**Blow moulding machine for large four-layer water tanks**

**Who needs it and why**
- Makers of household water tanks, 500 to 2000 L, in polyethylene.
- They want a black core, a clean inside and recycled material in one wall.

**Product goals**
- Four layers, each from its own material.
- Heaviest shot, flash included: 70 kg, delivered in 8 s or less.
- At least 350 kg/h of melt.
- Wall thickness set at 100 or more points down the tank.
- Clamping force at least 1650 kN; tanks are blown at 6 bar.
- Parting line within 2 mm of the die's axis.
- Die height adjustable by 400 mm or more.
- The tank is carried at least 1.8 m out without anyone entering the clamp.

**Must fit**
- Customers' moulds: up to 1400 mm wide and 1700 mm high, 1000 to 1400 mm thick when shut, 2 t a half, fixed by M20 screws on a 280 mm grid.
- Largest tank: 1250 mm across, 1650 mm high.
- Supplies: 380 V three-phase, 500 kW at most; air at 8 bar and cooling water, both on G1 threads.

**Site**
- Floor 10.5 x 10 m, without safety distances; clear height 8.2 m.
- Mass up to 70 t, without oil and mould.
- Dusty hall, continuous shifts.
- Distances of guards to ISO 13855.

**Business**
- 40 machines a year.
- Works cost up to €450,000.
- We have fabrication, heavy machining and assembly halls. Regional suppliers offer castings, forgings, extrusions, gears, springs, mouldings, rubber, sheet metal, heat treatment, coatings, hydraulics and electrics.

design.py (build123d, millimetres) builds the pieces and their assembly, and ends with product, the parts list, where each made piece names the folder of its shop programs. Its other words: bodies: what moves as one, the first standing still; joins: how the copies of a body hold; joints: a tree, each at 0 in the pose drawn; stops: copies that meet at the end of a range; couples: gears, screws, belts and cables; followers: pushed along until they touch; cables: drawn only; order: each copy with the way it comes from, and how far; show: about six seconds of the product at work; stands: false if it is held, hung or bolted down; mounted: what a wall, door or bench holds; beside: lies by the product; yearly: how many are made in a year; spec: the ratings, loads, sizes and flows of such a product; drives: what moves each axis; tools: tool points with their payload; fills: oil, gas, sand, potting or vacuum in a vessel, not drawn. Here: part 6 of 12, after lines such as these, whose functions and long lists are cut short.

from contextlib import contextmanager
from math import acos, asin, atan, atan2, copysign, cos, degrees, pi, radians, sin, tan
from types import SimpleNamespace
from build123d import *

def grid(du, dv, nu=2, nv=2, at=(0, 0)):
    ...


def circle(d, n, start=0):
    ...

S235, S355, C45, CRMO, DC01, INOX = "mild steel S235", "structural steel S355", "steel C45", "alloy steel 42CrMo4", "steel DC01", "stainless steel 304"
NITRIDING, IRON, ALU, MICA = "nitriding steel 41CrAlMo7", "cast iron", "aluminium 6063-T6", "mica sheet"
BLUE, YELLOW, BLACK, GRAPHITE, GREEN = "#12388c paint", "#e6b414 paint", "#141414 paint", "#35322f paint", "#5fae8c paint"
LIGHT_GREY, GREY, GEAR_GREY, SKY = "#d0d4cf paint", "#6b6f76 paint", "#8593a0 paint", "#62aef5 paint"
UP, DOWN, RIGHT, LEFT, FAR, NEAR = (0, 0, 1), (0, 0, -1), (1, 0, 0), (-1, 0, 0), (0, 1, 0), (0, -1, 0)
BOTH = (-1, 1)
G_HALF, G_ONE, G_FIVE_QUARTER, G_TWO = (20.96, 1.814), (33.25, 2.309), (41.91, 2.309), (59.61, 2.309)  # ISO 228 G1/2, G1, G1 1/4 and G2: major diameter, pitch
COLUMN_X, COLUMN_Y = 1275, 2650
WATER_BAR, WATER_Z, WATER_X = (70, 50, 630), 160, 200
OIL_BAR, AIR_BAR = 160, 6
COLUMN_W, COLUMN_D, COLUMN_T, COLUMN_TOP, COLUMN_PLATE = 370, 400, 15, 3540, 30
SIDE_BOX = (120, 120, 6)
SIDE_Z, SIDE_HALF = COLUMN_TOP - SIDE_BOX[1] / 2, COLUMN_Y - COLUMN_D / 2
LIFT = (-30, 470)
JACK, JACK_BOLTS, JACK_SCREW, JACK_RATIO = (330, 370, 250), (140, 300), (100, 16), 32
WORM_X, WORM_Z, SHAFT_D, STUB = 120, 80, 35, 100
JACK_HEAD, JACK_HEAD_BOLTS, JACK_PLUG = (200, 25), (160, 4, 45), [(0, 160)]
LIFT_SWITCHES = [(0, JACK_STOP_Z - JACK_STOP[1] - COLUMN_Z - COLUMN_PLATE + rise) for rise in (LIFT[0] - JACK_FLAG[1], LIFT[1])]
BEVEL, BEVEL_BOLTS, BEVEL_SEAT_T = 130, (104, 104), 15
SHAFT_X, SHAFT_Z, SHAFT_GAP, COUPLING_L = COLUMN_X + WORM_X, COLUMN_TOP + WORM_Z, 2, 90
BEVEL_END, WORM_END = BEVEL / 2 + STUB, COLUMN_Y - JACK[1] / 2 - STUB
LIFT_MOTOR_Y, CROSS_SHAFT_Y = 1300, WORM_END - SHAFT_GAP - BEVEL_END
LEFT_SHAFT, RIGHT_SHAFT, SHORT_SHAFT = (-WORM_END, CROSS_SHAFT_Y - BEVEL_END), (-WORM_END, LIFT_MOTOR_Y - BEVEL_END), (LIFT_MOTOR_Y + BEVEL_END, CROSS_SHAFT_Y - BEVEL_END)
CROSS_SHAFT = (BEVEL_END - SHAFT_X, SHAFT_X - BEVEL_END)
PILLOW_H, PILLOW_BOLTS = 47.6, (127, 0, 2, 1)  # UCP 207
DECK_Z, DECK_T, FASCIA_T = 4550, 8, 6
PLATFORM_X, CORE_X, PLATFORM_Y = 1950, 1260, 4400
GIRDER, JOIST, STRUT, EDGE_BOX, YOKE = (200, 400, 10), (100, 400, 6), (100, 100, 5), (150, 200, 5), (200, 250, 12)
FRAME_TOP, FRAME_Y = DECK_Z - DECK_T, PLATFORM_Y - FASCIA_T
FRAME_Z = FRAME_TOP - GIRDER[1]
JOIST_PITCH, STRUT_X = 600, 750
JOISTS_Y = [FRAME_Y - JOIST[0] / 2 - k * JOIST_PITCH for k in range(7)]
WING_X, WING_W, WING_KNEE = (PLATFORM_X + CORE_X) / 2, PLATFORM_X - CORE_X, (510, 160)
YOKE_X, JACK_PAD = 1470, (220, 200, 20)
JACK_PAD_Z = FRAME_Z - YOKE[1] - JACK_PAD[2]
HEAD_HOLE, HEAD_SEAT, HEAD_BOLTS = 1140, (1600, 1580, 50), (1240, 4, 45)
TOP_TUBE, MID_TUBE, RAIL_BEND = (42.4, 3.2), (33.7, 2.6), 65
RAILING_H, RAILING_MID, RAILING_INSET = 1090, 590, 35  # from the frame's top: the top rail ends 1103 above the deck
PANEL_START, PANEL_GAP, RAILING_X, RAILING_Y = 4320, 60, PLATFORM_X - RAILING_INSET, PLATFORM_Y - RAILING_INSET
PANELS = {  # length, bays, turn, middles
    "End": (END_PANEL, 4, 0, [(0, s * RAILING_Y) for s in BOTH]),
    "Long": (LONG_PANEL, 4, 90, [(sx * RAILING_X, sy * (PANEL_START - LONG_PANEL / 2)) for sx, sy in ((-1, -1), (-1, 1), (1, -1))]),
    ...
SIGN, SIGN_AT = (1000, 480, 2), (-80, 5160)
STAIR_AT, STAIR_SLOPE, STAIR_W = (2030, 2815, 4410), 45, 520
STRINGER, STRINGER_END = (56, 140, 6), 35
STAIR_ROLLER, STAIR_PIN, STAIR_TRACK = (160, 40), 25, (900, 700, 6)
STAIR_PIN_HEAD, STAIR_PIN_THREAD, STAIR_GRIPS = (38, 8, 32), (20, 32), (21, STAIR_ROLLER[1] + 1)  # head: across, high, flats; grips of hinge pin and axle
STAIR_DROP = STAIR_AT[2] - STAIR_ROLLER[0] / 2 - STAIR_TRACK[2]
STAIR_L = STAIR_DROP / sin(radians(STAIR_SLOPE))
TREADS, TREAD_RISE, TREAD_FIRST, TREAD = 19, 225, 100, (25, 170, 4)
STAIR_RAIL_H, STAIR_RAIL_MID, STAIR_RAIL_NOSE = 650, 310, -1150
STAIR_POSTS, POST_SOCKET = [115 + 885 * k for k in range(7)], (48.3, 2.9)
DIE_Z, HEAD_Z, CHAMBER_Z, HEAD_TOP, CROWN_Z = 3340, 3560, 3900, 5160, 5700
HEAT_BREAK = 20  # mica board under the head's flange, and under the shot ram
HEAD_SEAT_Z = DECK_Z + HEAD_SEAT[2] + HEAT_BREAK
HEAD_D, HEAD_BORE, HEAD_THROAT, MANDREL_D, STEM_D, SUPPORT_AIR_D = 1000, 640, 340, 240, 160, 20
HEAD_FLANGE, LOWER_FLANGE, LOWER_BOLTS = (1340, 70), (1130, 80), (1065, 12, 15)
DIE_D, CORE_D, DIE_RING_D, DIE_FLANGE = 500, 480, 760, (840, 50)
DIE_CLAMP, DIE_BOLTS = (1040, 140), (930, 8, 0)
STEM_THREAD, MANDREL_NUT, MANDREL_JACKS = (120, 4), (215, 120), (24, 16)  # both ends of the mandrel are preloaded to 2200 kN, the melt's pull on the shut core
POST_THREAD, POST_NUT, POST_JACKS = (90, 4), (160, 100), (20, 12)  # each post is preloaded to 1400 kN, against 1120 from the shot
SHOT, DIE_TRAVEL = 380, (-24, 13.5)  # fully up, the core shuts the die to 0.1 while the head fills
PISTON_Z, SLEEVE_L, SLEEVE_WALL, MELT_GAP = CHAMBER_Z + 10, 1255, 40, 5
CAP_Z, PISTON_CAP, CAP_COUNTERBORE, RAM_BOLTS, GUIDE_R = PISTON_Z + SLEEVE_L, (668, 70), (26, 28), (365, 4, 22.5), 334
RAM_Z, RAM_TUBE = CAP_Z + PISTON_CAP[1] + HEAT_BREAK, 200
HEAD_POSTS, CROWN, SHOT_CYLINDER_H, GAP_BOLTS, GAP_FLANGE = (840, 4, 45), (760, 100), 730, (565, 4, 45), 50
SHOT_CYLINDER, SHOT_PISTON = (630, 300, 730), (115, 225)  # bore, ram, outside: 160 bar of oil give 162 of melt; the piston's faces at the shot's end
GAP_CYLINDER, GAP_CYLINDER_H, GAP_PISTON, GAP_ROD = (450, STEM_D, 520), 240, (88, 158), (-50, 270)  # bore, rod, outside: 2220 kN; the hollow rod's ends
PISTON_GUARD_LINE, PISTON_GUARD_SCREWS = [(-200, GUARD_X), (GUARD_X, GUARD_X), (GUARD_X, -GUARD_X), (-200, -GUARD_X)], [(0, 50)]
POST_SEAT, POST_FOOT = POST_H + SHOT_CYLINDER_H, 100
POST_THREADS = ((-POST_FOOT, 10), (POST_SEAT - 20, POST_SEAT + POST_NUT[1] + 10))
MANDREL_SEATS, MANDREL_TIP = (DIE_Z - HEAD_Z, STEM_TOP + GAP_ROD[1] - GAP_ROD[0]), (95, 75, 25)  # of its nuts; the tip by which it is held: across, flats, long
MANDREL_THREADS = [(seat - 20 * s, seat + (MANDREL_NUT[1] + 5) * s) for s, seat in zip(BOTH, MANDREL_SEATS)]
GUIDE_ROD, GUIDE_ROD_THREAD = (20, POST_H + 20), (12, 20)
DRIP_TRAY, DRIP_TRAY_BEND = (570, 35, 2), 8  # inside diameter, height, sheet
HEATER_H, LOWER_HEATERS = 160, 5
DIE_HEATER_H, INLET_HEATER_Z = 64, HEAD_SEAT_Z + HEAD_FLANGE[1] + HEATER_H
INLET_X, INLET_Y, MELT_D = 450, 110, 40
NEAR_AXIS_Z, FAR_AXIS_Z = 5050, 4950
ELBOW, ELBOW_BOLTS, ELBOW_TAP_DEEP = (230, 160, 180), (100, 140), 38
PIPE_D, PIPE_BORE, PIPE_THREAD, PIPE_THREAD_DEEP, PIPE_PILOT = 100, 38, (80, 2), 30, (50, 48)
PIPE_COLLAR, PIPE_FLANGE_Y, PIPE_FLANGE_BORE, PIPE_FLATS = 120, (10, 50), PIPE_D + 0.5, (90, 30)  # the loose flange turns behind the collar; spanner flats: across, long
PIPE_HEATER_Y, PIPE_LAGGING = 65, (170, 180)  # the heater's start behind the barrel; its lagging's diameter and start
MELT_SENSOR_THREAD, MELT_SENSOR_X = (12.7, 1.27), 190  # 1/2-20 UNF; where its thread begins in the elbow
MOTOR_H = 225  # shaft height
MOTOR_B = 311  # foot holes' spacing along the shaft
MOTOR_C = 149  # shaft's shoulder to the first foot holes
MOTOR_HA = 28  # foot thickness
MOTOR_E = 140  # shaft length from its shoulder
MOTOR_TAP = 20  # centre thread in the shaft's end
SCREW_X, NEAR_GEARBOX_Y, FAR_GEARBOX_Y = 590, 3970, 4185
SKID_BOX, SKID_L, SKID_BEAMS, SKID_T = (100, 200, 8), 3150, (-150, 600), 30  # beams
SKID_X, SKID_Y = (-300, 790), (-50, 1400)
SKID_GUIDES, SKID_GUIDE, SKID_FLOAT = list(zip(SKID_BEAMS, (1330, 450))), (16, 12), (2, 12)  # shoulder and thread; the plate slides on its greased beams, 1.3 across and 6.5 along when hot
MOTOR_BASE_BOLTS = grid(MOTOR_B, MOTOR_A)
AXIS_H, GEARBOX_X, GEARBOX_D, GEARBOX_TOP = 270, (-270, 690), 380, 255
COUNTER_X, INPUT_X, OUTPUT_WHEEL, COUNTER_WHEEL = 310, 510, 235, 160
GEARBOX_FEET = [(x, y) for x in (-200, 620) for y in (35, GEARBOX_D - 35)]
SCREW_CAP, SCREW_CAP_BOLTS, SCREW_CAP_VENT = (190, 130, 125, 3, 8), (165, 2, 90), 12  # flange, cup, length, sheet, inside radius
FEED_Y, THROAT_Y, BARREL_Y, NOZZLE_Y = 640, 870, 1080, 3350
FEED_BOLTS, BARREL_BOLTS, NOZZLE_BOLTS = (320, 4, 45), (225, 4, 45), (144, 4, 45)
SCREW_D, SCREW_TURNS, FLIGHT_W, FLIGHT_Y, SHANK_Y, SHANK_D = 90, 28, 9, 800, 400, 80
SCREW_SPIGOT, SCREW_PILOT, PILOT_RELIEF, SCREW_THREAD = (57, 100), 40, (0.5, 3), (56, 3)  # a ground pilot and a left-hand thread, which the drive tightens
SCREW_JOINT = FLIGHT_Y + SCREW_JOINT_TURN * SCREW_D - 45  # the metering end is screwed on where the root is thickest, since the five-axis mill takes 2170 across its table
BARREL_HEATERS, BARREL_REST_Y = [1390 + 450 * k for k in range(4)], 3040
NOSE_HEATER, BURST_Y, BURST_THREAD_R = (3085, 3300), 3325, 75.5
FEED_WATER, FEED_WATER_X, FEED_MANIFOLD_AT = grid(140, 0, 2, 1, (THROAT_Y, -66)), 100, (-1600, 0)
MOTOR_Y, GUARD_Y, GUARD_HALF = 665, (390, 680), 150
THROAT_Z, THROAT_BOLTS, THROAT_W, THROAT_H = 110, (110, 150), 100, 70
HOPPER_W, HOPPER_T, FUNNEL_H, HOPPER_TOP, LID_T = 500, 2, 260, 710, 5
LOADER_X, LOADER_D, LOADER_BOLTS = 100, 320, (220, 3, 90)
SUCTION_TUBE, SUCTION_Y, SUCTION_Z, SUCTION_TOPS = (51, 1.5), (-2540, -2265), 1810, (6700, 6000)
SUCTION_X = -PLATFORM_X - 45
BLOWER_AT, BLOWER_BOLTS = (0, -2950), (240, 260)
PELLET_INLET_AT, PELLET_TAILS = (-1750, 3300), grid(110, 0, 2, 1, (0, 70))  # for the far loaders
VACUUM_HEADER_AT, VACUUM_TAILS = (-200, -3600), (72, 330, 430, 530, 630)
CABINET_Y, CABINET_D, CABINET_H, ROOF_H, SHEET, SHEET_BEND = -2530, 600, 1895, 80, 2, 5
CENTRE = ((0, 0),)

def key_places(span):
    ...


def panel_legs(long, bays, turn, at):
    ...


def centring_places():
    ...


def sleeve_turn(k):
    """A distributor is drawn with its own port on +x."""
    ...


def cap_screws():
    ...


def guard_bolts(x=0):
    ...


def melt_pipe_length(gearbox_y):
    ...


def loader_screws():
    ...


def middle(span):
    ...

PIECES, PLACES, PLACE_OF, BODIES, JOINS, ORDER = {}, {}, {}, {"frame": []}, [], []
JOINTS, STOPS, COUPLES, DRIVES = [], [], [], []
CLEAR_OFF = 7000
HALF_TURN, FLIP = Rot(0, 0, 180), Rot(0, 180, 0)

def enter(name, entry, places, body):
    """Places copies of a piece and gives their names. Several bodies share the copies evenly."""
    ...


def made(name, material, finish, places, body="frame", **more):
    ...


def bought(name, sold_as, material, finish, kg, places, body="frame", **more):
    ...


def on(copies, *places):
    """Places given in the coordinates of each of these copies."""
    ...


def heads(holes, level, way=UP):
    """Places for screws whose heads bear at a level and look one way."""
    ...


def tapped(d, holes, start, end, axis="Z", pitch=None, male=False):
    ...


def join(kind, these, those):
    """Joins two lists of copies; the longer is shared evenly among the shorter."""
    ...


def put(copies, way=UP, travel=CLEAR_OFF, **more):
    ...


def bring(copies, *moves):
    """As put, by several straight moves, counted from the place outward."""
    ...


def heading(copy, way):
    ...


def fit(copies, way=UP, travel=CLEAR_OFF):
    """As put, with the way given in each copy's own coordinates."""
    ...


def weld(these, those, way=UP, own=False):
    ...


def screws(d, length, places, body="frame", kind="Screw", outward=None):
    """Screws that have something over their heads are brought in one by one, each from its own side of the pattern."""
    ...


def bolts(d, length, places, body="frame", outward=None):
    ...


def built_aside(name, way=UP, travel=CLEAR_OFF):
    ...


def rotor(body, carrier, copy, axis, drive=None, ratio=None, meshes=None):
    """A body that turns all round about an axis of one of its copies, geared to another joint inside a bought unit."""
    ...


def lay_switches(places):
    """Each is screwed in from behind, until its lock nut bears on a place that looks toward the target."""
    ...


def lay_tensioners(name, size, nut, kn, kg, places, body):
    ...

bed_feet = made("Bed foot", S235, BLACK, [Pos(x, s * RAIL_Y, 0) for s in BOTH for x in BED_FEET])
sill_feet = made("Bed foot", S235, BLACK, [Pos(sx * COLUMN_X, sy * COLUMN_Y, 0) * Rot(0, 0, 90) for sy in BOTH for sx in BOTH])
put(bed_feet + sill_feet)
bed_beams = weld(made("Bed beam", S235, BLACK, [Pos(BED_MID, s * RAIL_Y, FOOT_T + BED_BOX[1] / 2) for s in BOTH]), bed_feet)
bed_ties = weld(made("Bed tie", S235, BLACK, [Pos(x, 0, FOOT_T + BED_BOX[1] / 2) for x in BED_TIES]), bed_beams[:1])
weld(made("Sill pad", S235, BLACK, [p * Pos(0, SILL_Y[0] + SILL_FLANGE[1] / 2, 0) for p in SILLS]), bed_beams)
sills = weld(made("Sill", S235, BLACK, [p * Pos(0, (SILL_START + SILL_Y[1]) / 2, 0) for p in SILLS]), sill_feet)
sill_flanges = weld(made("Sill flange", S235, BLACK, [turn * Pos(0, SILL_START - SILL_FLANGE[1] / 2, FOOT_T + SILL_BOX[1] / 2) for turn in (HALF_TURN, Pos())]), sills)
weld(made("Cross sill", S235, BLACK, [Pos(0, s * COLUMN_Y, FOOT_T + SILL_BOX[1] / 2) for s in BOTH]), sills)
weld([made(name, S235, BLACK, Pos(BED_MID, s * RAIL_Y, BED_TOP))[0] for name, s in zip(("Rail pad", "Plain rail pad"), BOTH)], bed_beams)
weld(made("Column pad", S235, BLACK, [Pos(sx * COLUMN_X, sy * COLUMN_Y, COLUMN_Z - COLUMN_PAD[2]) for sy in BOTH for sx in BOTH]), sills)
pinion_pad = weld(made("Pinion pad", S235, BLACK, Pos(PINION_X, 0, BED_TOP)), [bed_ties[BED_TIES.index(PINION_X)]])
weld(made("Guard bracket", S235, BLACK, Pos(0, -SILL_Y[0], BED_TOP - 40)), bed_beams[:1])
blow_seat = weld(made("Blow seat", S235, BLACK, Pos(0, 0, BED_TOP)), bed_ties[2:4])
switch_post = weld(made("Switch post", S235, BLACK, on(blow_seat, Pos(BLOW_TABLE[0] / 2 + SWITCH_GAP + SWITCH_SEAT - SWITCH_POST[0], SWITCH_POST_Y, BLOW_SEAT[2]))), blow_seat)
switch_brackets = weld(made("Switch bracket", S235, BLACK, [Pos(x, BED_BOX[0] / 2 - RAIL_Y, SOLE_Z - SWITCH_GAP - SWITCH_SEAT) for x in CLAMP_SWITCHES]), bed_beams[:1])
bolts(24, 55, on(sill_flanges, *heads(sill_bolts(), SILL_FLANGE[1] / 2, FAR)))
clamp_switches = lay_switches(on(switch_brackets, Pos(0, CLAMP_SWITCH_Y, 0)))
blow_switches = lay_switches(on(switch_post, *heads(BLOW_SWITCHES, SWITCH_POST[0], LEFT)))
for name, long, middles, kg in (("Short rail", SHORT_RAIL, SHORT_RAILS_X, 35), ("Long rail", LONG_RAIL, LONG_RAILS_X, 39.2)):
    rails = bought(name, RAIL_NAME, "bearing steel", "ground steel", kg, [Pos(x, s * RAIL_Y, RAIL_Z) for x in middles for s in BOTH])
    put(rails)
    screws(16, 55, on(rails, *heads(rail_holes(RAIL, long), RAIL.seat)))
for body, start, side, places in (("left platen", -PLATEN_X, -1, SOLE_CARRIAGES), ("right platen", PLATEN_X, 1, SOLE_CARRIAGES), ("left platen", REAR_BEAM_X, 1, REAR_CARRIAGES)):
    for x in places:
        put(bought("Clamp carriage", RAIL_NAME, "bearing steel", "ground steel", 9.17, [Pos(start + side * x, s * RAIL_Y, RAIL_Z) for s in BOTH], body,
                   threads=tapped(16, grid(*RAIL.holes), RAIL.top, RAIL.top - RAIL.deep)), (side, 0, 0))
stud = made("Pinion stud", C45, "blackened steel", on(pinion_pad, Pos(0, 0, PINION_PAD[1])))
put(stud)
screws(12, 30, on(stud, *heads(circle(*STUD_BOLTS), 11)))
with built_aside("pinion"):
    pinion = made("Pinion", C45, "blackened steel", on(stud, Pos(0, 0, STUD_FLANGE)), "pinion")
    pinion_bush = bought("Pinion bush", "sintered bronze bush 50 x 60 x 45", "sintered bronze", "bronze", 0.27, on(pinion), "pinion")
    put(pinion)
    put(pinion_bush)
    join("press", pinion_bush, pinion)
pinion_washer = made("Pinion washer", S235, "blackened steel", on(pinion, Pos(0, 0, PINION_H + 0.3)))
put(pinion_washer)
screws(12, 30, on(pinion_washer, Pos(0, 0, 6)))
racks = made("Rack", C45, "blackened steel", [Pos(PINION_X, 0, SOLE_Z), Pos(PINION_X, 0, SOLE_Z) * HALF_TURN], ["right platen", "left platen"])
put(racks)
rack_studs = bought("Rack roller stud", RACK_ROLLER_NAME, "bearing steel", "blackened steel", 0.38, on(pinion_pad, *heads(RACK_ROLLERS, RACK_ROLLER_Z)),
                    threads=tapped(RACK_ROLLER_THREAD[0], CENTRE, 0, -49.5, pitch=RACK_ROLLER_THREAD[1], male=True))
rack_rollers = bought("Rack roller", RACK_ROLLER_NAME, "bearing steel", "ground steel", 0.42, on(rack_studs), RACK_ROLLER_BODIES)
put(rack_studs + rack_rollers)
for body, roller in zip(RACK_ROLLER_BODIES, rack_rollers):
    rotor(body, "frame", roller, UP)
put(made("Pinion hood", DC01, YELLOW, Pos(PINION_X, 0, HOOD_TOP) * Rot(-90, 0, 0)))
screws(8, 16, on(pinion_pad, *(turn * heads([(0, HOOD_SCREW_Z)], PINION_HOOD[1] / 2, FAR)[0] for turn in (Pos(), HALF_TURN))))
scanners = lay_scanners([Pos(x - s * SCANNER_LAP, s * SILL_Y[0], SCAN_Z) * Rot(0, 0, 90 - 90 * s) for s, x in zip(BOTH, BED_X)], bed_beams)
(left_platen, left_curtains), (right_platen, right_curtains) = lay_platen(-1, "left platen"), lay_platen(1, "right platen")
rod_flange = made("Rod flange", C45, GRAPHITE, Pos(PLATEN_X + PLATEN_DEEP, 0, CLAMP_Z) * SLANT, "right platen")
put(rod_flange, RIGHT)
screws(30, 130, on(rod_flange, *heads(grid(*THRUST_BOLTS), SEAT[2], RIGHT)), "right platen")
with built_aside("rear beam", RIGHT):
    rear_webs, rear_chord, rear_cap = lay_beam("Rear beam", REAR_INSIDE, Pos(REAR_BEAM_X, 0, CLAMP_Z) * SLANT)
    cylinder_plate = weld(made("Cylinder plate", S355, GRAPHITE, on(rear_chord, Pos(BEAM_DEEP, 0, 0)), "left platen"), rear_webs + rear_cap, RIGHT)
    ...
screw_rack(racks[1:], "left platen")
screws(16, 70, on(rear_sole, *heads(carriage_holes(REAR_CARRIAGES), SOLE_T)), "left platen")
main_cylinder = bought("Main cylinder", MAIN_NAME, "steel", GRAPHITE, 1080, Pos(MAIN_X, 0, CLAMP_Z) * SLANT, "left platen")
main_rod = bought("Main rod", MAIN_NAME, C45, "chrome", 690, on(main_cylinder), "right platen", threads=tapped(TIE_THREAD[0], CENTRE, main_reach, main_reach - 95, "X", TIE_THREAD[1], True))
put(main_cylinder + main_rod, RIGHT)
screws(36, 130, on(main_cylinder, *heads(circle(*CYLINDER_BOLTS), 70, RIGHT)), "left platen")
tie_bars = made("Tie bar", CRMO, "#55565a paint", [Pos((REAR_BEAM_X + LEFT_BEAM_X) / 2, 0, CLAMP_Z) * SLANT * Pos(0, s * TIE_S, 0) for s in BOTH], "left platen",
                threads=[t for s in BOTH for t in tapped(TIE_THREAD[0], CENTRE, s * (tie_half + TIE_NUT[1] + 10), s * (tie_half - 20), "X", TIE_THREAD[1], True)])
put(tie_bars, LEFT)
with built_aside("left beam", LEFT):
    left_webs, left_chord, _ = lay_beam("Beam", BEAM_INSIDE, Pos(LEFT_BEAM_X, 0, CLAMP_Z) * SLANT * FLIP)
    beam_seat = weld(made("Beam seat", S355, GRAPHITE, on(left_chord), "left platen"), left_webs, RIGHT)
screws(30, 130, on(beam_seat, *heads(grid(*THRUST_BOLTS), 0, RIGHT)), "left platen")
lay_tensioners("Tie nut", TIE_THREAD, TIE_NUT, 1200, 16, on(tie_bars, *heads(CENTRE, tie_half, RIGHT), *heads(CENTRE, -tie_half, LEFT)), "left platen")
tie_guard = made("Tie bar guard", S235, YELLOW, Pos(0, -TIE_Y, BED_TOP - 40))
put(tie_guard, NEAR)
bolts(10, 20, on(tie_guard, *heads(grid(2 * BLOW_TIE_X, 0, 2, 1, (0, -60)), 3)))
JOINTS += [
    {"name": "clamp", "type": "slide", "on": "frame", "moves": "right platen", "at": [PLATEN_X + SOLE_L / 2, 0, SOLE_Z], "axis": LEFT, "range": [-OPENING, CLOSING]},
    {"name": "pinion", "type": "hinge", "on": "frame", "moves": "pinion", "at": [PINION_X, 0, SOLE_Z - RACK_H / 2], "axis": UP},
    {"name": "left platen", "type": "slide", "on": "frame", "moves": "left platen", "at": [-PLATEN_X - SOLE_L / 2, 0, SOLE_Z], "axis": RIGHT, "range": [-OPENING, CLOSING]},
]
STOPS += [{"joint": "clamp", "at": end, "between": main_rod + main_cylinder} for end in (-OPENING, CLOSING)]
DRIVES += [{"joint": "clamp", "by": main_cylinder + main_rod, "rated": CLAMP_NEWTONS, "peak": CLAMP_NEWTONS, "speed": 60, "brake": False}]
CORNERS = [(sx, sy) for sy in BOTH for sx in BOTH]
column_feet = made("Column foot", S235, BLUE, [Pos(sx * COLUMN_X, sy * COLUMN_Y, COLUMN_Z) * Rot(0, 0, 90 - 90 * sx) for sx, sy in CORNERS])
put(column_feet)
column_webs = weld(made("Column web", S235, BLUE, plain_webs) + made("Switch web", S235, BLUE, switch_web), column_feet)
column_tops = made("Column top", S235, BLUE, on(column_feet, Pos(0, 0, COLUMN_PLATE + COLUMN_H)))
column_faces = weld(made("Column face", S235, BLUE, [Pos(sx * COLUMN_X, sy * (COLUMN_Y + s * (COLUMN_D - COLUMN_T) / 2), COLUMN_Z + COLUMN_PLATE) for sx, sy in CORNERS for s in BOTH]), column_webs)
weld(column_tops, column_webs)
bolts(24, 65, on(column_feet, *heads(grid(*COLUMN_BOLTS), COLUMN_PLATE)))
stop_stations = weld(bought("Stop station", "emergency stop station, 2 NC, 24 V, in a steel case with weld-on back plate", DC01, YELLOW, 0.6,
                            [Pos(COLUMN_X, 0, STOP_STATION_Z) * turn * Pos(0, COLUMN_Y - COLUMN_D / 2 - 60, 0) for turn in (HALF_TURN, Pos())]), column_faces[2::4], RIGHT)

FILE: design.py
SIDES = [Pos(-SHAFT_X, 0, 0) * HALF_TURN, Pos(SHAFT_X, 0, 0)]
BEVEL_PLACES = [Pos(0, CROSS_SHAFT_Y, SHAFT_Z) * SIDES[0], Pos(0, CROSS_SHAFT_Y, SHAFT_Z) * SIDES[1], Pos(SHAFT_X, LIFT_MOTOR_Y, SHAFT_Z)]
side_beams = made("Side beam", S235, BLUE, [Pos(s * COLUMN_X, 0, SIDE_Z) for s in BOTH])
weld(side_beams, column_faces[0:4:2])
join("weld", side_beams, column_faces[4::2])
weld(made("Bevel seat", S235, BLUE, [p * Pos(0, 0, -WORM_Z) for p in BEVEL_PLACES]), side_beams + side_beams[1:])
motor_seat = made("Bevel seat", S235, BLUE, Pos(SHAFT_X, LIFT_MOTOR_Y, COLUMN_TOP - SIDE_BOX[1] - BEVEL_SEAT_T))
put(motor_seat, RIGHT, 400)
join("weld", motor_seat, side_beams[1:])
bearing_seats = weld(made("Bearing seat", S235, BLUE, [Pos(0, middle(span), COLUMN_TOP) * side for side, span in zip(SIDES, (LEFT_SHAFT, RIGHT_SHAFT))]), side_beams)

# Lift
JACK_NAME, BEVEL_NAME, LIFT_MOTOR_NAME = "worm gear lead screw jack 350 kN, Tr100x16, 32:1, stroke 500, grease filled, with run-out collar", "bevel gearbox 130, 1:1, three shafts", "orbital hydraulic motor 160 cm3, 330 N m"
WHEELS, LINES = [f"jack wheel {k}" for k in (1, 2, 3, 4)], ["left lift shaft", "right lift shaft"]
jacks = bought("Jack housing", JACK_NAME, IRON, BLUE, 120, on(column_tops, Pos(0, 0, COLUMN_PLATE)))
jack_wheels = bought("Jack wheel", JACK_NAME, "bronze CuSn12", "bronze", 14, on(jacks), WHEELS)
jack_worms = bought("Jack worm", JACK_NAME, C45, BLUE, 5, [Pos(sx * SHAFT_X, sy * COLUMN_Y, SHAFT_Z) * Rot(0, 0, 90 + 90 * sy) for sx, sy in CORNERS], LINES + LINES)
jack_screws = bought("Jack screw", JACK_NAME, C45, "blackened steel", 56, [Pos(sx * COLUMN_X, sy * COLUMN_Y, JACK_PAD_Z) for sx, sy in CORNERS], "platform")
put(jacks + jack_wheels + jack_worms + jack_screws)
screws(20, 200, on(jacks, *heads(grid(*JACK_BOLTS), 175)))
lift_switches = lay_switches(on(column_webs[-1:], *heads(LIFT_SWITCHES, COLUMN_T / 2, LEFT)))


def couplings(places, body):
    copies = bought("Shaft coupling", "rigid clamp coupling 35 with keyway, 60 x 90", "steel", "blackened steel", 1.3, places, body)
    fit(copies, FAR, 100)
    return copies


def slid_back(copies):
    """Couplings pushed back along their keys, so that a shaft drops in between them."""
    return {c: [-(COUPLING_L / 2 + SHAFT_GAP) * v for v in heading(c, FAR)] for c in copies}


def lay_shaft(name, span, place, body, bearings=(), way=UP, travel=CLEAR_OFF):
    """The bearings are threaded on before the keys go in."""
    shaft = made(name, C45, GRAPHITE, place * Pos(0, sum(span) / 2, SHAFT_Z), body)
    with built_aside(name.lower(), way, travel):
        put(shaft)
        if bearings:
            put(bearings, NEAR)
        put(bought("Shaft key", "parallel key DIN 6885 A 10 x 8 x 32", C45, "steel", 0.019, on(shaft, *heads(key_places(span), 0)), body), UP, 20)
    return shaft


ON_BEVEL = Pos(0, BEVEL_END + SHAFT_GAP / 2, 0)
worm_couplings = couplings(on(jack_worms, Pos(0, JACK[1] / 2 + STUB + SHAFT_GAP / 2, 0)), LINES + LINES)
bevels = bought("Bevel box", BEVEL_NAME, IRON, GRAPHITE, 9, BEVEL_PLACES[:2] + [BEVEL_PLACES[2] * Rot(0, -90, 0)])
# Both lines have their bevel gear on the far side, so that they turn against each other, as the two sides' worms need.
throughs = bought("Bevel through shaft", BEVEL_NAME, C45, "steel", 3, [Pos(p.position) for p in BEVEL_PLACES], LINES + LINES[1:])
branches = bought("Bevel branch shaft", BEVEL_NAME, C45, "steel", 1.5, on(bevels, Rot(0, 0, 90)), ["cross shaft", "cross shaft", "lift motor"])
put(bevels[:2] + throughs[:2] + branches[:2], aside=slid_back(worm_couplings[2:]))
join("clamp", worm_couplings[2:], throughs[:2])
left_coupling, far_coupling = couplings(on(throughs[:2], HALF_TURN * ON_BEVEL), LINES)
short_shaft = lay_shaft("Short lift shaft", SHORT_SHAFT, Pos(SHAFT_X, 0, 0), LINES[1], way=NEAR, travel=100)
middle_coupling = couplings(on(throughs[2:], ON_BEVEL * HALF_TURN), LINES[1])
bring(bevels[2:] + throughs[2:] + branches[2:], (0, -COUPLING_L / 2, 0), (0, 0, 500))
join("clamp", [far_coupling] + middle_coupling, [throughs[1], *short_shaft, *short_shaft, throughs[2]])
screws(10, 140, [p * h for p in BEVEL_PLACES for h in heads(grid(*BEVEL_BOLTS), BEVEL / 2)])
right_coupling = couplings(on(throughs[2:], HALF_TURN * ON_BEVEL), LINES[1])
branch_couplings = couplings(on(branches, ON_BEVEL), ["cross shaft", "cross shaft", "lift motor"])
pillows = bought("Pillow block", "pillow block bearing UCP 207, cast housing", IRON, GRAPHITE, 1.6, on(bearing_seats, Pos(0, 0, WORM_Z - PILLOW_H)))
for name, span, place, body, ends, bearings in (
    ("Left lift shaft", LEFT_SHAFT, Pos(-SHAFT_X, 0, 0), LINES[0], [worm_couplings[0], left_coupling], pillows[:1]),
    ("Right lift shaft", RIGHT_SHAFT, Pos(SHAFT_X, 0, 0), LINES[1], worm_couplings[1:2] + right_coupling, pillows[1:]),
    ("Cross shaft", CROSS_SHAFT, Pos(0, CROSS_SHAFT_Y, 0) * Rot(0, 0, 90), "cross shaft", branch_couplings[:2], []),
):
    shaft = lay_shaft(name, span, place, body, bearings)
    ORDER[-1]["aside"] = slid_back(ends)
    join("clamp", ends, shaft)
bolts(14, 45, on(pillows, *heads(grid(*PILLOW_BOLTS), 18)))
lift_motor = bought("Lift motor", LIFT_MOTOR_NAME, IRON, GRAPHITE, 17, on(motor_seat))
lift_motor_shaft = bought("Lift motor shaft", LIFT_MOTOR_NAME, C45, "steel", 1.2, on(motor_seat), "lift motor")
bring(lift_motor + lift_motor_shaft, (0, 0, -50), (600, 0, 0))
join("clamp", branch_couplings[2:], lift_motor_shaft)
screws(10, 30, on(lift_motor, *heads(grid(*BEVEL_BOLTS), -18, DOWN)), outward=(0, 100, 0))


JOINTS.append({"name": "lift", "type": "slide", "on": "frame", "moves": "platform", "at": [0, 0, SHAFT_Z], "axis": UP, "range": LIFT})
for body, wheel, screw in zip(WHEELS, jack_wheels, jack_screws):
    rotor(body, "frame", wheel, UP, "lift", -360 / JACK_SCREW[1], screw)
rotor(LINES[1], "frame", jack_worms[1], FAR, WHEELS[1], JACK_RATIO, jack_wheels[1])
rotor("lift motor", "frame", branches[2], FAR, LINES[1], -1, throughs[2])
rotor("cross shaft", "frame", branches[1], FAR, LINES[1], -1, throughs[1])
rotor(LINES[0], "frame", throughs[0], FAR, "cross shaft", 1, branches[0])
DRIVES.append({"joint": "lift", "by": lift_motor + lift_motor_shaft, "rated": 400000, "peak": 600000, "speed": 2, "brake": True})  # the screws lock themselves


# Platform
def platform_piece(name, places, finish=BLUE):
    return made(name, S235, finish, places, "platform")


WINGS, HANDS = [HALF_TURN, Pos()], (("Left", -1), ("Right", 1))
with built_aside("platform"):
    girders = platform_piece("Girder", [Pos(s * (CORE_X - GIRDER[0] / 2), 0, FRAME_Z + GIRDER[1] / 2) for s in BOTH])
    put(girders[:1])
    end_joists, joists = (weld(platform_piece(name, [Pos(0, s * y, FRAME_Z + JOIST[1] / 2) for s in BOTH for y in places]), girders[:1])
                          for name, places in (("End joist", JOISTS_Y[::6]), ("Joist", JOISTS_Y[1:-1])))
    weld(girders[1:], end_joists + joists)
    struts = weld(platform_piece("Strut", [Pos(x, s * (JOISTS_Y[0] + JOISTS_Y[-1]) / 2, FRAME_Z + STRUT[1] / 2) for s in BOTH for x in (-STRUT_X, 0, STRUT_X)]), joists, DOWN)
    brackets = weld(platform_piece("Wing bracket", [w * Pos(CORE_X, s * y, FRAME_Z) for w in WINGS for y in JOISTS_Y[1:] for s in BOTH]), girders)
    edge_beams = weld([platform_piece(f"{name} edge beam", Pos(s * (PLATFORM_X - EDGE_BOX[0] / 2), 0, FRAME_TOP - EDGE_BOX[1] / 2))[0] for name, s in HANDS], brackets)
    weld(platform_piece("Core fascia", [Pos(0, s * (FRAME_Y + FASCIA_T / 2), FRAME_Z) for s in BOTH]), end_joists[::2])
    weld(platform_piece("Wing fascia", [w * Pos(CORE_X, s * (FRAME_Y + FASCIA_T / 2), FRAME_Z) for w in WINGS for s in BOTH]), edge_beams)
    core_deck = weld(platform_piece("Core deck", Pos(0, 0, FRAME_TOP)), girders + end_joists + joists)
    wing_decks = weld([platform_piece(f"{name} wing deck", Pos(s * WING_X, 0, FRAME_TOP))[0] for name, s in HANDS], edge_beams)
    join("weld", wing_decks, core_deck)
    weld(platform_piece("Head seat", Pos(0, 0, DECK_Z)), core_deck)
    yokes = weld(platform_piece("Yoke", [Pos(0, s * COLUMN_Y, FRAME_Z - YOKE[1] / 2) for s in BOTH]), girders[:1], DOWN)
    join("weld", yokes, girders[1:])
    weld(platform_piece("Yoke cap", on(yokes, *[Pos(s * (YOKE_X - FASCIA_T / 2), 0, 0) for s in BOTH])), yokes, DOWN)
    weld(platform_piece("Jack pad", on(jack_screws)), yokes, DOWN)
bolts(12, 40, on(jack_screws, *heads(circle(*JACK_HEAD_BOLTS), -JACK_HEAD[1], DOWN)), "platform")


# Accumulator head
def head_piece(name, z, body="platform", finish="blackened steel", **more):
    return made(name, CRMO, finish, Pos(0, 0, z), body, **more)


def thread(size, start, end, male=False, at=CENTRE):
    return tapped(size[0], at, start, end, pitch=size[1], male=male)


def left_hand(threads):
    return [each | {"left": True} for each in threads]


def lay_heater(name, bands, kw, kg, z, body, way, travel=CLEAR_OFF):
    copy = bought(name, f"insulated ceramic band heater, {bands}, 380 V {1000 * kw} W, with a clamp strap and a thermocouple to a band", INOX, "stainless steel", kg, Pos(0, 0, z), "platform")
    put(copy, way, travel)
    join("clamp", copy, body)
    return copy


SHOT_NAME = "single-acting hollow ram hydraulic cylinder 630 x 300 x 380, 160 bar, with stroke transducer"
GAP_NAME = "servo hydraulic cylinder 450 x 160 x 37.5, hollow rod, with position sensor"
put(made("Head insulator", MICA, "grey plastic", Pos(0, 0, HEAD_SEAT_Z - HEAT_BREAK), "platform"))
with built_aside("head"):
    upper_body = head_piece("Upper head body", HEAD_SEAT_Z, threads=thread(POST_THREAD, HEAD_TOP - HEAD_SEAT_Z, HEAD_TOP - HEAD_SEAT_Z - 108, at=circle(*HEAD_POSTS)))
    lower_body = head_piece("Lower head body", HEAD_Z)
    put(upper_body)
    put(lower_body, DOWN)
    screws(30, 120, heads(circle(*LOWER_BOLTS), HEAD_SEAT_Z - LOWER_FLANGE[1], DOWN), "platform")
    lower_heater = lay_heater("Head heater", f"set of five {HEAD_D} x {HEATER_H}", 60, 140, HEAD_Z, lower_body, DOWN)  # it stands on the die's clamp ring
    inlet_heater = lay_heater("Inlet heater", f"set of {HEAD_D} x {HEATER_H} and x {HEAD_TOP - INLET_HEATER_Z}", 20, 68, INLET_HEATER_Z, upper_body, UP)
    with built_aside("piston"):
        piston_cap = head_piece("Piston cap", CAP_Z, "piston")
        put(piston_cap)
        for k, name in reversed(list(enumerate(("Ring piston", "First distributor", "Second distributor", "Third distributor", "Fourth distributor")))):
            put(made(name, CRMO, "ground steel", Pos(0, 0, PISTON_Z) * Rot(0, 0, sleeve_turn(k)), "piston"), DOWN)
        screws(16, 70, heads(cap_screws(), CAP_Z + PISTON_CAP[1] - CAP_COUNTERBORE[1]), "piston")
        put(made("Ram insulator", MICA, "grey plastic", Pos(0, 0, RAM_Z - HEAT_BREAK), "piston"))
        put(made("Drip tray", DC01, "zinc steel", Pos(0, 0, RAM_Z), "piston"))
    put(made("Shot guide rod", C45, "chrome", Pos(GUIDE_R, 0, HEAD_TOP), "platform", threads=tapped(GUIDE_ROD_THREAD[0], CENTRE, -3.5, -GUIDE_ROD_THREAD[1], male=True)))
    put(made("Head lantern", S355, "blackened steel", Pos(0, 0, HEAD_TOP), "platform"))
    head_posts = made("Head post", CRMO, "blackened steel", heads(circle(*HEAD_POSTS), HEAD_TOP), "platform", threads=[t for span in POST_THREADS for t in thread(POST_THREAD, *span, True)])
    put(head_posts)
    shot_cylinder = bought("Shot cylinder", SHOT_NAME, "steel", GRAPHITE, 1400, Pos(0, 0, CROWN_Z), "platform",
                           threads=tapped(20, circle(*GAP_BOLTS), SHOT_CYLINDER_H, SHOT_CYLINDER_H - 40) + [t for s in BOTH for t in tapped(8, PISTON_GUARD_SCREWS, s * CROWN[0] / 2, s * (CROWN[0] / 2 - 20), "Y")])
    shot_ram = bought("Shot ram", SHOT_NAME, C45, "chrome", 435, on(shot_cylinder), "piston")
    put(shot_cylinder + shot_ram)
    lay_tensioners("Post nut", POST_THREAD, POST_NUT, 1400, 10.5, on(head_posts, Pos(0, 0, POST_SEAT)), "platform")
    for place in heads(circle(*RAM_BOLTS), RAM_Z + DRIP_TRAY[2] + 40):
        x, y, _ = place.position
        bolts(20, 90, place, "piston")
        bring(ORDER.pop()["put"], (0, 0, 92), (-x, copysign(300, y) - y, 0), (0, copysign(600, y), 0))  # through the lantern's windows
    mandrel = head_piece("Mandrel", HEAD_Z, "mandrel", "chrome", threads=[t for span in MANDREL_THREADS for t in thread(STEM_THREAD, *span, True)])
    put(mandrel, DOWN)
    gap_cylinder = bought("Gap cylinder", GAP_NAME, "steel", GRAPHITE, 285, Pos(0, 0, CROWN_Z + SHOT_CYLINDER_H), "platform")
    gap_rod = bought("Gap rod", GAP_NAME, C45, "chrome", 98, on(gap_cylinder), "mandrel")
    put(gap_cylinder + gap_rod)
    screws(20, 80, on(gap_cylinder, *heads(circle(*GAP_BOLTS), GAP_FLANGE)), "platform")
    lay_tensioners("Mandrel nut", STEM_THREAD, MANDREL_NUT, 2200, 23, on(mandrel, *heads(CENTRE, MANDREL_SEATS[1])), "mandrel")
    die_ring = head_piece("Die ring", HEAD_Z)
    put(die_ring, DOWN)
    die_clamp = head_piece("Die clamp ring", HEAD_Z)
    put(die_clamp, DOWN)
    screws(24, 180, on(die_clamp, *heads(circle(*DIE_BOLTS), -DIE_CLAMP[1], DOWN)), "platform")
    put(head_piece("Die core", HEAD_Z, "mandrel", "chrome"), DOWN)
    lay_tensioners("Mandrel nut", STEM_THREAD, MANDREL_NUT, 2200, 23, on(mandrel, *heads(CENTRE, MANDREL_SEATS[0], DOWN)), "mandrel")
screws(30, 130, heads(circle(*HEAD_BOLTS), HEAD_SEAT_Z + HEAD_FLANGE[1]), "platform")
clamp_ring_heater = lay_heater("Clamp ring heater", f"{DIE_CLAMP[0]} x {DIE_HEATER_H}", 6, 12, HEAD_Z - DIE_HEATER_H - 2, die_clamp, DOWN, 450)
die_heater = lay_heater("Die heater", f"{DIE_RING_D} x {DIE_HEATER_H}", 4, 9, DIE_Z + 5, die_ring, DOWN, 350)
bolts(24, 160, on(die_clamp, *centring_places()), "platform")
piston_guard = made("Piston guard", DC01, YELLOW, on(shot_cylinder), "platform")
fit(piston_guard, RIGHT, 700)
screws(8, 16, on(piston_guard, *(turn * heads(PISTON_GUARD_SCREWS, CROWN[0] / 2 + SHEET, FAR)[0] for turn in WINGS)), "platform")


def cylinder_axis(name, carrier, body, case, rod_copy, axis, travel, newtons, speed):
    """A slide that a cylinder drives from one end of its stroke to the other."""
    JOINTS.append({"name": name, "type": "slide", "on": carrier, "moves": body, "at": PLACE_OF[rod_copy].position, "axis": axis, "range": travel})
    STOPS.extend({"joint": name, "at": end, "between": [rod_copy, case]} for end in travel)
    DRIVES.append({"joint": name, "by": [case, rod_copy], "rated": newtons, "peak": newtons, "speed": speed, "brake": False})


def thrust(bar, bore_d, rod_d=0):
    return int(bar / 10 * pi / 4 * (bore_d ** 2 - rod_d ** 2))


cylinder_axis("shot", "platform", "piston", *shot_cylinder, *shot_ram, UP, (0, SHOT), thrust(OIL_BAR, SHOT_CYLINDER[0], RAM_TUBE), 60)
cylinder_axis("die gap", "platform", "mandrel", *gap_cylinder, *gap_rod, UP, DIE_TRAVEL, thrust(OIL_BAR, *GAP_CYLINDER[:2]), 20)


# Extruders
MOTOR_NAME, GEARBOX_NAME = "large IEC foot motor 225M B3, 45 kW, 1480 rpm, 400/690 V", "helical extruder gearbox 225, 12.5:1, with thrust bearing"
LOADER_NAME = "vacuum hopper loader 25 L, with vacuum valve, flap switch and back-flush bottle, 24 V"


def lay_motor(axis, coupling, skid, carrier, body):
    """A motor pushed into the coupling on a shaft that runs along the y of a place. Its base is welded down once it is aligned."""
    place = axis * Pos(0, MOTOR_Y, -MOTOR_H) * Rot(0, 0, -90)
    fit(coupling, FAR, 200)
    with built_aside(body, heading(coupling[0], FAR), 200):
        housing = bought("Motor housing", MOTOR_NAME, IRON, GEAR_GREY, 221, place, carrier)
        cowl = bought("Motor cowl", MOTOR_NAME, "mild steel", GEAR_GREY, 9.75, place, carrier)
        shaft = bought("Motor shaft", MOTOR_NAME, C45, "steel", 94.25, place, body, threads=tapped(MOTOR_TAP, CENTRE, MOTOR_E, MOTOR_E - 2 * MOTOR_TAP))
        put(housing + cowl + shaft)
        base = bought("Motor base", "weld-on motor slide base 225M, with its four T-bolts M16", S235, GREEN, 21.5, place * Pos(-MOTOR_C - MOTOR_B / 2, 0, 0), carrier,
                      threads=tapped(16, MOTOR_BASE_BOLTS, 10, MOTOR_HA + 20, male=True))
        put(base, DOWN)
        put(enter("Motor nut", {"bought": "ISO4032 M16"}, on(base, *heads(MOTOR_BASE_BOLTS, MOTOR_HA)), carrier), UP, 21)
    join("weld", base, skid)
    guard = made("Coupling guard", DC01, YELLOW, axis, carrier)
    put(guard)
    bolts(8, 16, on(guard, *heads(guard_bolts(), 2 - AXIS_H)), carrier)
    return housing + shaft

def lay_extruder(number, end, hand):
    """end: -1 near, 1 far. The near pair stands on upright beams, the far pair on flat ones. The head is each barrel's fixed point."""
    back, axis_z = (NEAR_GEARBOX_Y, NEAR_AXIS_Z) if end < 0 else (FAR_GEARBOX_Y, FAR_AXIS_Z)
    turn = Rot(0, 0, 90 + 90 * end)
    at = turn * Pos(hand * SCREW_X, -back, axis_z)
    screw_body, counter_body, motor_body = (f"{name} {number}" for name in ("screw", "countershaft", "motor"))
    beam_z = (DECK_Z - axis_z - AXIS_H - SKID_T) / 2
    beams = weld(platform_piece("Skid beam" if end < 0 else "Low skid beam", [at * Pos(hand * x, SKID_Y[0] + SKID_L / 2, beam_z) for x in SKID_BEAMS], GREEN), core_deck)
    weld(platform_piece("Barrel rest", at * Pos(0, BARREL_REST_Y, 0) * Rot(0, 0, 90 - 90 * hand), GREEN), beams)
    skid = platform_piece("Skid plate", at * Pos(0, 0, -AXIS_H - SKID_T / 2) * Rot(0, 90 - 90 * hand, 0), GREEN)
    put(skid)
    put(bought("Skid guide", "shoulder screw ISO 7379 16 x 30, M12", "steel", "blackened steel", 0.1, [at * Pos(hand * x, y, -AXIS_H - SKID_T) for x, y in SKID_GUIDES], "platform",
               threads=tapped(SKID_GUIDE[1], CENTRE, 0, -18, male=True)), UP, 60)

    length = "Short" if end < 0 else "Long"
    elbow = made("Melt elbow", CRMO, "blackened steel", turn * Pos(hand * INLET_X, -INLET_Y, axis_z) * Rot(0, 90 - 90 * hand, 0), "platform",
                 threads=tapped(MELT_SENSOR_THREAD[0], CENTRE, MELT_SENSOR_X, MELT_SENSOR_X - 17, "X", MELT_SENSOR_THREAD[1])
                 + tapped(PIPE_THREAD[0], [(SCREW_X - INLET_X, 0)], -ELBOW[1] / 2, PIPE_THREAD_DEEP - ELBOW[1] / 2, "Y", PIPE_THREAD[1]))
    pipe = made(f"{length} melt pipe", CRMO, "blackened steel", at * Pos(0, NOZZLE_Y, 0), "platform",
                threads=tapped(PIPE_THREAD[0], CENTRE, melt_pipe_length(back) + 4, melt_pipe_length(back) + PIPE_THREAD_DEEP - 5, "Y", PIPE_THREAD[1], True))
    with built_aside(f"melt line {number}", heading(elbow[0], RIGHT), 400):
        put(pipe)
        fit(made("Pipe flange", CRMO, "blackened steel", on(pipe), "platform"), FAR)
        pipe_band = bought(f"{length} pipe heater", f"lagged band heater 100 x {melt_pipe_length(back) - PIPE_HEATER_Y - PIPE_FLATS[1]:g}, 230 V 2000 W, with clamp lugs and thermocouple", INOX, "stainless steel", 4 + end, on(pipe), "platform")
        fit(pipe_band, FAR)
        join("clamp", pipe_band, pipe)
        fit(elbow, FAR)
        elbow_band = bought("Elbow heater", "lagged clamp-on heater for a block 160 x 180, 230 V 1000 W, with thermocouple", INOX, "stainless steel", 2.5, on(elbow), "platform")
        fit(elbow_band, FAR)
        join("clamp", elbow_band, elbow)
    screws(16, 260, on(elbow, *heads(grid(*ELBOW_BOLTS), ELBOW[0], RIGHT)), "platform")
    sensor = bought("Melt sensor", "melt pressure and temperature sensor 1/2-20 UNF, 500 bar, 24 V", INOX, "stainless steel", 0.4, on(elbow, *heads(CENTRE, MELT_SENSOR_X, RIGHT)), "platform",
                    threads=thread(MELT_SENSOR_THREAD, 0, -14, True))
    fit(sensor, UP, 100)

    case = bought("Right gearbox" if hand > 0 else "Left gearbox", GEARBOX_NAME, IRON, GEAR_GREY, 430, at, "platform",
                  threads=tapped(20, circle(*FEED_BOLTS), FEED_Y, FEED_Y - 40, "Y") + tapped(8, circle(*SCREW_CAP_BOLTS), -30, -12, "Y"))
    output = bought("Gearbox output", GEARBOX_NAME, CRMO, "steel", 125, at, screw_body)
    counter = bought("Gearbox countershaft", GEARBOX_NAME, CRMO, "steel", 45, at * Pos(hand * COUNTER_X, 0, 0), counter_body)
    pinion_shaft = bought("Gearbox input", GEARBOX_NAME, CRMO, "steel", 9, at * Pos(hand * INPUT_X, 0, 0), motor_body)
    with built_aside(f"gearbox {number}"):
        put(case + output + counter + pinion_shaft)
        with built_aside(screw_body, heading(case[0], FAR)):
            neck, reach = SCREW_JOINT - SCREW_PILOT, SCREW_JOINT - SCREW_SPIGOT[1]
            screw = made("Extruder screw", NITRIDING, "ground steel", at * Rot(-90, 0, 0), screw_body, threads=left_hand(thread(SCREW_THREAD, neck - 2, reach - 2)))
            put(screw)
            fit(made("Screw front", NITRIDING, "ground steel", on(screw), screw_body, threads=left_hand(thread(SCREW_THREAD, neck - 6, reach, True))))
            fit(bought("Screw key", "parallel key DIN 6885 A 22 x 14 x 200", C45, "steel", 0.47, on(screw), screw_body), NEAR)
        fit(enter("Screw M24x100", {"bought": "ISO4762 M24x100"}, on(output, *heads(CENTRE, SHANK_Y - 60, NEAR)), screw_body))  # draws the screw's shank home
        cap = made("Screw cap", DC01, YELLOW, at * Pos(0, -30 - SCREW_CAP[2], 0) * Rot(-90, 0, 180), "platform")
        fit(cap, DOWN)
        bolts(8, 16, on(case, *heads(circle(*SCREW_CAP_BOLTS), -30 - SCREW_CAP[3], NEAR)), "platform")
        feed = made("Feed housing", C45, GEAR_GREY, at, "platform")
        fit(feed, FAR)
        bolts(20, 70, on(case, *heads(circle(*FEED_BOLTS), FEED_Y + 35, FAR)), "platform")
        barrel = made("Barrel", NITRIDING, "blackened steel", at, "platform")
        fit(barrel, FAR)
        bolts(20, 70, on(case, *heads(circle(*BARREL_BOLTS), BARREL_Y + 35, FAR)), "platform")
        heaters = bought("Barrel heater", "set of four cast aluminium barrel heaters 180 x 420 and a nose band, 380 V 19600 W, with clamp straps, hoods, blowers and thermocouples", ALU, "stainless steel", 114, at, "platform")
        fit(heaters, FAR)
        join("clamp", heaters, barrel)
        fit(bought("Rupture plug", "extruder rupture plug 1/2-20 UNF, 450 bar", INOX, "stainless steel", 0.04, on(barrel, *heads([(0, BURST_Y)], -BURST_THREAD_R, DOWN)), "platform",
                   threads=thread(MELT_SENSOR_THREAD, 0, -14, True)), UP, 100)
    bring(ORDER.pop()["put"], (0, 20 * end, 0), (0, 0, CLEAR_OFF))
    screws(20, 80, on(pipe, *heads(circle(*NOZZLE_BOLTS), PIPE_FLANGE_Y[1], FAR)), "platform", outward=(100, 0, 0))
    bolts(20, 60, on(case, *heads([(hand * x, y) for x, y in GEARBOX_FEET], 35 - AXIS_H)), "platform", outward=(0, 62, 0))
    coupling = bought("Extruder coupling", "jaw coupling size 65 with keyed bores 48 and 60", "steel", "steel", 15, on(pinion_shaft), motor_body)
    motor = lay_motor(PLACE_OF[coupling[0]], coupling, skid, "platform", motor_body)

    throat = at * Pos(0, THROAT_Y, 0) * Rot(0, 0, 90 - 90 * hand)
    with built_aside(f"hopper {number}"):
        flange = hopper_piece("Hopper flange", throat * Pos(0, 0, THROAT_Z))
        put(flange)
        walls = hopper_piece("Hopper side", [throat * Rot(0, 0, 90 * k) for k in range(4)])
        for k in (0, 1):
            weld(walls[k::2], flange)
        join("weld", walls, walls[1:] + walls[:1])
        lid = weld(hopper_piece("Hopper lid", throat * Pos(0, 0, HOPPER_TOP)), walls)
    bolts(10, 25, on(flange, *heads(grid(*THROAT_BOLTS), 10)), "platform", outward=(210, 0, 0))
    loader = bought("Left loader" if hand == end else "Right loader", LOADER_NAME, INOX, "stainless steel", 15.5, Pos(on(lid, Pos(LOADER_X, 0, LID_T))[0].position), "platform")
    put(loader)
    for place in on(lid, *heads(loader_screws(), LID_T + 6)):
        screws(6, 12, place, "platform")

    rotor(screw_body, "platform", output[0], NEAR)
    rotor(counter_body, "platform", counter[0], NEAR, screw_body, -OUTPUT_WHEEL / (COUNTER_X - OUTPUT_WHEEL), output[0])
    rotor(motor_body, "platform", pinion_shaft[0], NEAR, counter_body, -COUNTER_WHEEL / (INPUT_X - COUNTER_X - COUNTER_WHEEL), counter[0])
    DRIVES.append({"joint": screw_body, "by": motor, "rated": 3400, "peak": 5100, "speed": 708, "brake": False})
    return SimpleNamespace(end=end, side=-end * hand, back=back, motor=motor[0], loader=loader[0], heater=heaters[0], pipe_heater=pipe_band[0], sensor=sensor[0], feed=feed[0], gearbox=case[0], hand=hand)


def hopper_piece(name, places):
    return made(name, INOX, "stainless steel", places, "platform")


# In turn: near left, near right, far right, far left
extruders = [lay_extruder(k + 1, end, hand) for k, (hand, end) in enumerate(CORNERS)]
suction_brackets = weld(hopper_piece("Suction bracket", [Pos(SUCTION_X, sum(SUCTION_Y) / 2, FRAME_TOP - drop) for drop in (30, 170)]), edge_beams[:1], LEFT)
for name, y in zip(("Tall suction pipe", "Short suction pipe"), SUCTION_Y):
    weld(hopper_piece(name, Pos(SUCTION_X, y, SUCTION_Z)), suction_brackets)
vacuum_header = weld(bought("Vacuum header", "stainless vacuum header 76 x 680 with five hose tails 51", INOX, "stainless steel", 3.4, Pos(*VACUUM_HEADER_AT, DECK_Z), "platform"), core_deck)
pellet_inlet = weld(bought("Pellet inlet", "twin cam-lock bulkhead coupling with hose tails 51, on a foot", INOX, "stainless steel", 2.6, Pos(*PELLET_INLET_AT, DECK_Z), "platform"), wing_decks[:1])
feed_manifold = weld(made("Feed water manifold", S235, BLUE, Pos(*FEED_MANIFOLD_AT, DECK_Z) * Rot(-90, 0, 0), "platform",
                          threads=[t for s in BOTH for t in thread(G_ONE, s * WATER_BAR[2] / 2, s * (WATER_BAR[2] / 2 - 20), at=[(0, -WATER_BAR[1] / 2)])]), wing_decks[:1])
blower_pad = weld(platform_piece("Blower pad", Pos(*BLOWER_AT, DECK_Z)), core_deck)
blower = bought("Vacuum blower", "side channel vacuum blower 380 V 3000 W, with filter and relief valve", ALU, GREY, 42, on(blower_pad, Pos(0, 0, 20)), "platform")
put(blower)
bolts(10, 25, on(blower, *heads(grid(*BLOWER_BOLTS), 10)), "platform")


# Railing: it follows the extruders, which need its room to slide home
def lay_panel(kind, long, bays, turn, at):
    """The posts are threaded on the knee rail, and the hoop is set over them."""
    place = Pos(*at, FRAME_TOP) * Rot(0, 0, turn)
    knee = platform_piece(f"{kind} knee rail", place * Pos(0, 0, RAILING_MID), YELLOW)
    with built_aside("railing " + knee[0].lower()):
        put(knee)
        posts = weld(platform_piece("Railing post", [place * Pos(x, 0, 0) for x, _ in grid(long / bays, 0, bays - 1, 1)], YELLOW), knee, RIGHT, True)
        top = weld(platform_piece(f"{kind} hoop", place, YELLOW), posts + knee)
    plates = [core_deck[0] if abs(x) < CORE_X else wing_decks[x > 0] for x, y in panel_legs(long, bays, turn, at)]
    for leg, plate in dict.fromkeys(zip(top + posts + top, plates)):
        join("weld", [leg], [plate])
    return posts


railing_posts = [lay_panel(kind, *panel, at) for kind, (*panel, middles) in PANELS.items() for at in middles]
weld(made("Sign", DC01, SKY, Pos(SIGN_AT[0], -RAILING_Y - TOP_TUBE[0] / 2, SIGN_AT[1]), "platform"), railing_posts[0][1:2], NEAR)


# Stair: hinged to the platform, so that its foot rolls in as the platform rises
def lay_stair_pins(name, places):
    pins = made(name, C45, "zinc steel", places, "stair", threads=tapped(STAIR_PIN_THREAD[0], CENTRE, STAIR_PIN_THREAD[1], 4, "Y", male=True))
    fit(pins, NEAR, 100)
    fit(enter("Stair nut", {"bought": "ISO7040 M20"}, on(pins, *heads(CENTRE, STRINGER[2], FAR)), "stair"), UP, 50)


STAIR = Pos(*STAIR_AT) * Rot(0, STAIR_SLOPE, 0)
STAIR_SIDES = [w * Pos(0, STAIR_W / 2, 0) for w in WINGS]
STAIR_RAILS = [STAIR * Pos(0, s * (STAIR_W + STRINGER[0]) / 2, STRINGER[1] / 2) for s in BOTH]
ROLLERS = ["near stair roller", "far stair roller"]
stair_track = made("Stair track", S235, BLACK, Pos(STAIR_AT[0] + STAIR_L * cos(radians(STAIR_SLOPE)) + 100 - STAIR_TRACK[0] / 2, STAIR_AT[1], 0))
put(stair_track)
weld(platform_piece("Stair lug", [Pos(*STAIR_AT) * side * Pos(0, -10.5, 0) * w for side, w in zip(STAIR_SIDES, WINGS)]), edge_beams[1:], RIGHT)
with built_aside("stair", RIGHT):
    stringers = made("Stringer", S235, BLUE, [STAIR * Pos(STAIR_L / 2, 0, 0) * side for side in STAIR_SIDES], "stair")
    put(stringers[:1])
    steps = [((drop + TREAD[0] / 2) / tan(radians(STAIR_SLOPE)), 0, -drop) for drop in range(TREAD_FIRST, TREADS * TREAD_RISE, TREAD_RISE)]
    treads = weld(made("Tread", S235, BLUE, [Pos(*STAIR_AT) * Plane(step, FAR, LEFT).location for step in steps], "stair"), stringers[:1], FAR)
    weld(stringers[1:], treads, FAR)
    sockets = weld(made("Post socket", S235, BLUE, [r * Pos(x, 0, 0) for r in STAIR_RAILS for x in STAIR_POSTS], "stair"), stringers, UP, True)
    for k, place in enumerate(STAIR_RAILS):
        with built_aside(f"stair railing {k + 1}", heading(sockets[0], UP)):
            knee = made("Stair knee rail", S235, YELLOW, place * Pos(0, 0, STAIR_RAIL_MID), "stair")
            put(knee)
            posts = weld(made("Stair post", S235, YELLOW, [place * Pos(x, 0, 0) for x in STAIR_POSTS[:-1]], "stair"), knee, LEFT, True)
            handrail = weld(made("Stair handrail", S235, YELLOW, place * Pos(0, 0, STAIR_RAIL_H), "stair"), posts, UP, True)
            last_post = weld(made("Handrail foot", S235, YELLOW, place, "stair"), handrail + knee, RIGHT, True)
            weld(made("Handrail nose", S235, YELLOW, place, "stair"), handrail + posts[:1], LEFT, True)
        join("weld", posts + last_post, sockets[k * len(STAIR_POSTS):(k + 1) * len(STAIR_POSTS)])
    stair_rollers = made("Stair roller", "PA6 cast", "black plastic", [STAIR * Pos(STAIR_L, 0, 0) * side for side in STAIR_SIDES], ROLLERS)
    fit(stair_rollers, NEAR, 100)
    lay_stair_pins("Stair axle", on(stair_rollers))
lay_stair_pins("Stair hinge pin", [STAIR * side for side in STAIR_SIDES])
STAIR_SWING = [round(degrees(asin((STAIR_DROP + rise) / STAIR_L)) - STAIR_SLOPE + spare, 1) for rise, spare in zip(LIFT, (-0.2, 0.2))]
JOINTS.append({"name": "stair", "type": "hinge", "on": "platform", "moves": "stair", "at": STAIR_AT, "axis": FAR, "range": STAIR_SWING})
for body, roller in zip(ROLLERS, stair_rollers):
    rotor(body, "stair", roller, FAR)
FOLLOWERS = [{"joint": "stair", "between": stair_rollers[:1] + stair_track, "toward": 1}]


# Take-out
def rodless_name(stroke):
    return f"guided rodless air cylinder 50 x {stroke}, cushioned, with reed switches"
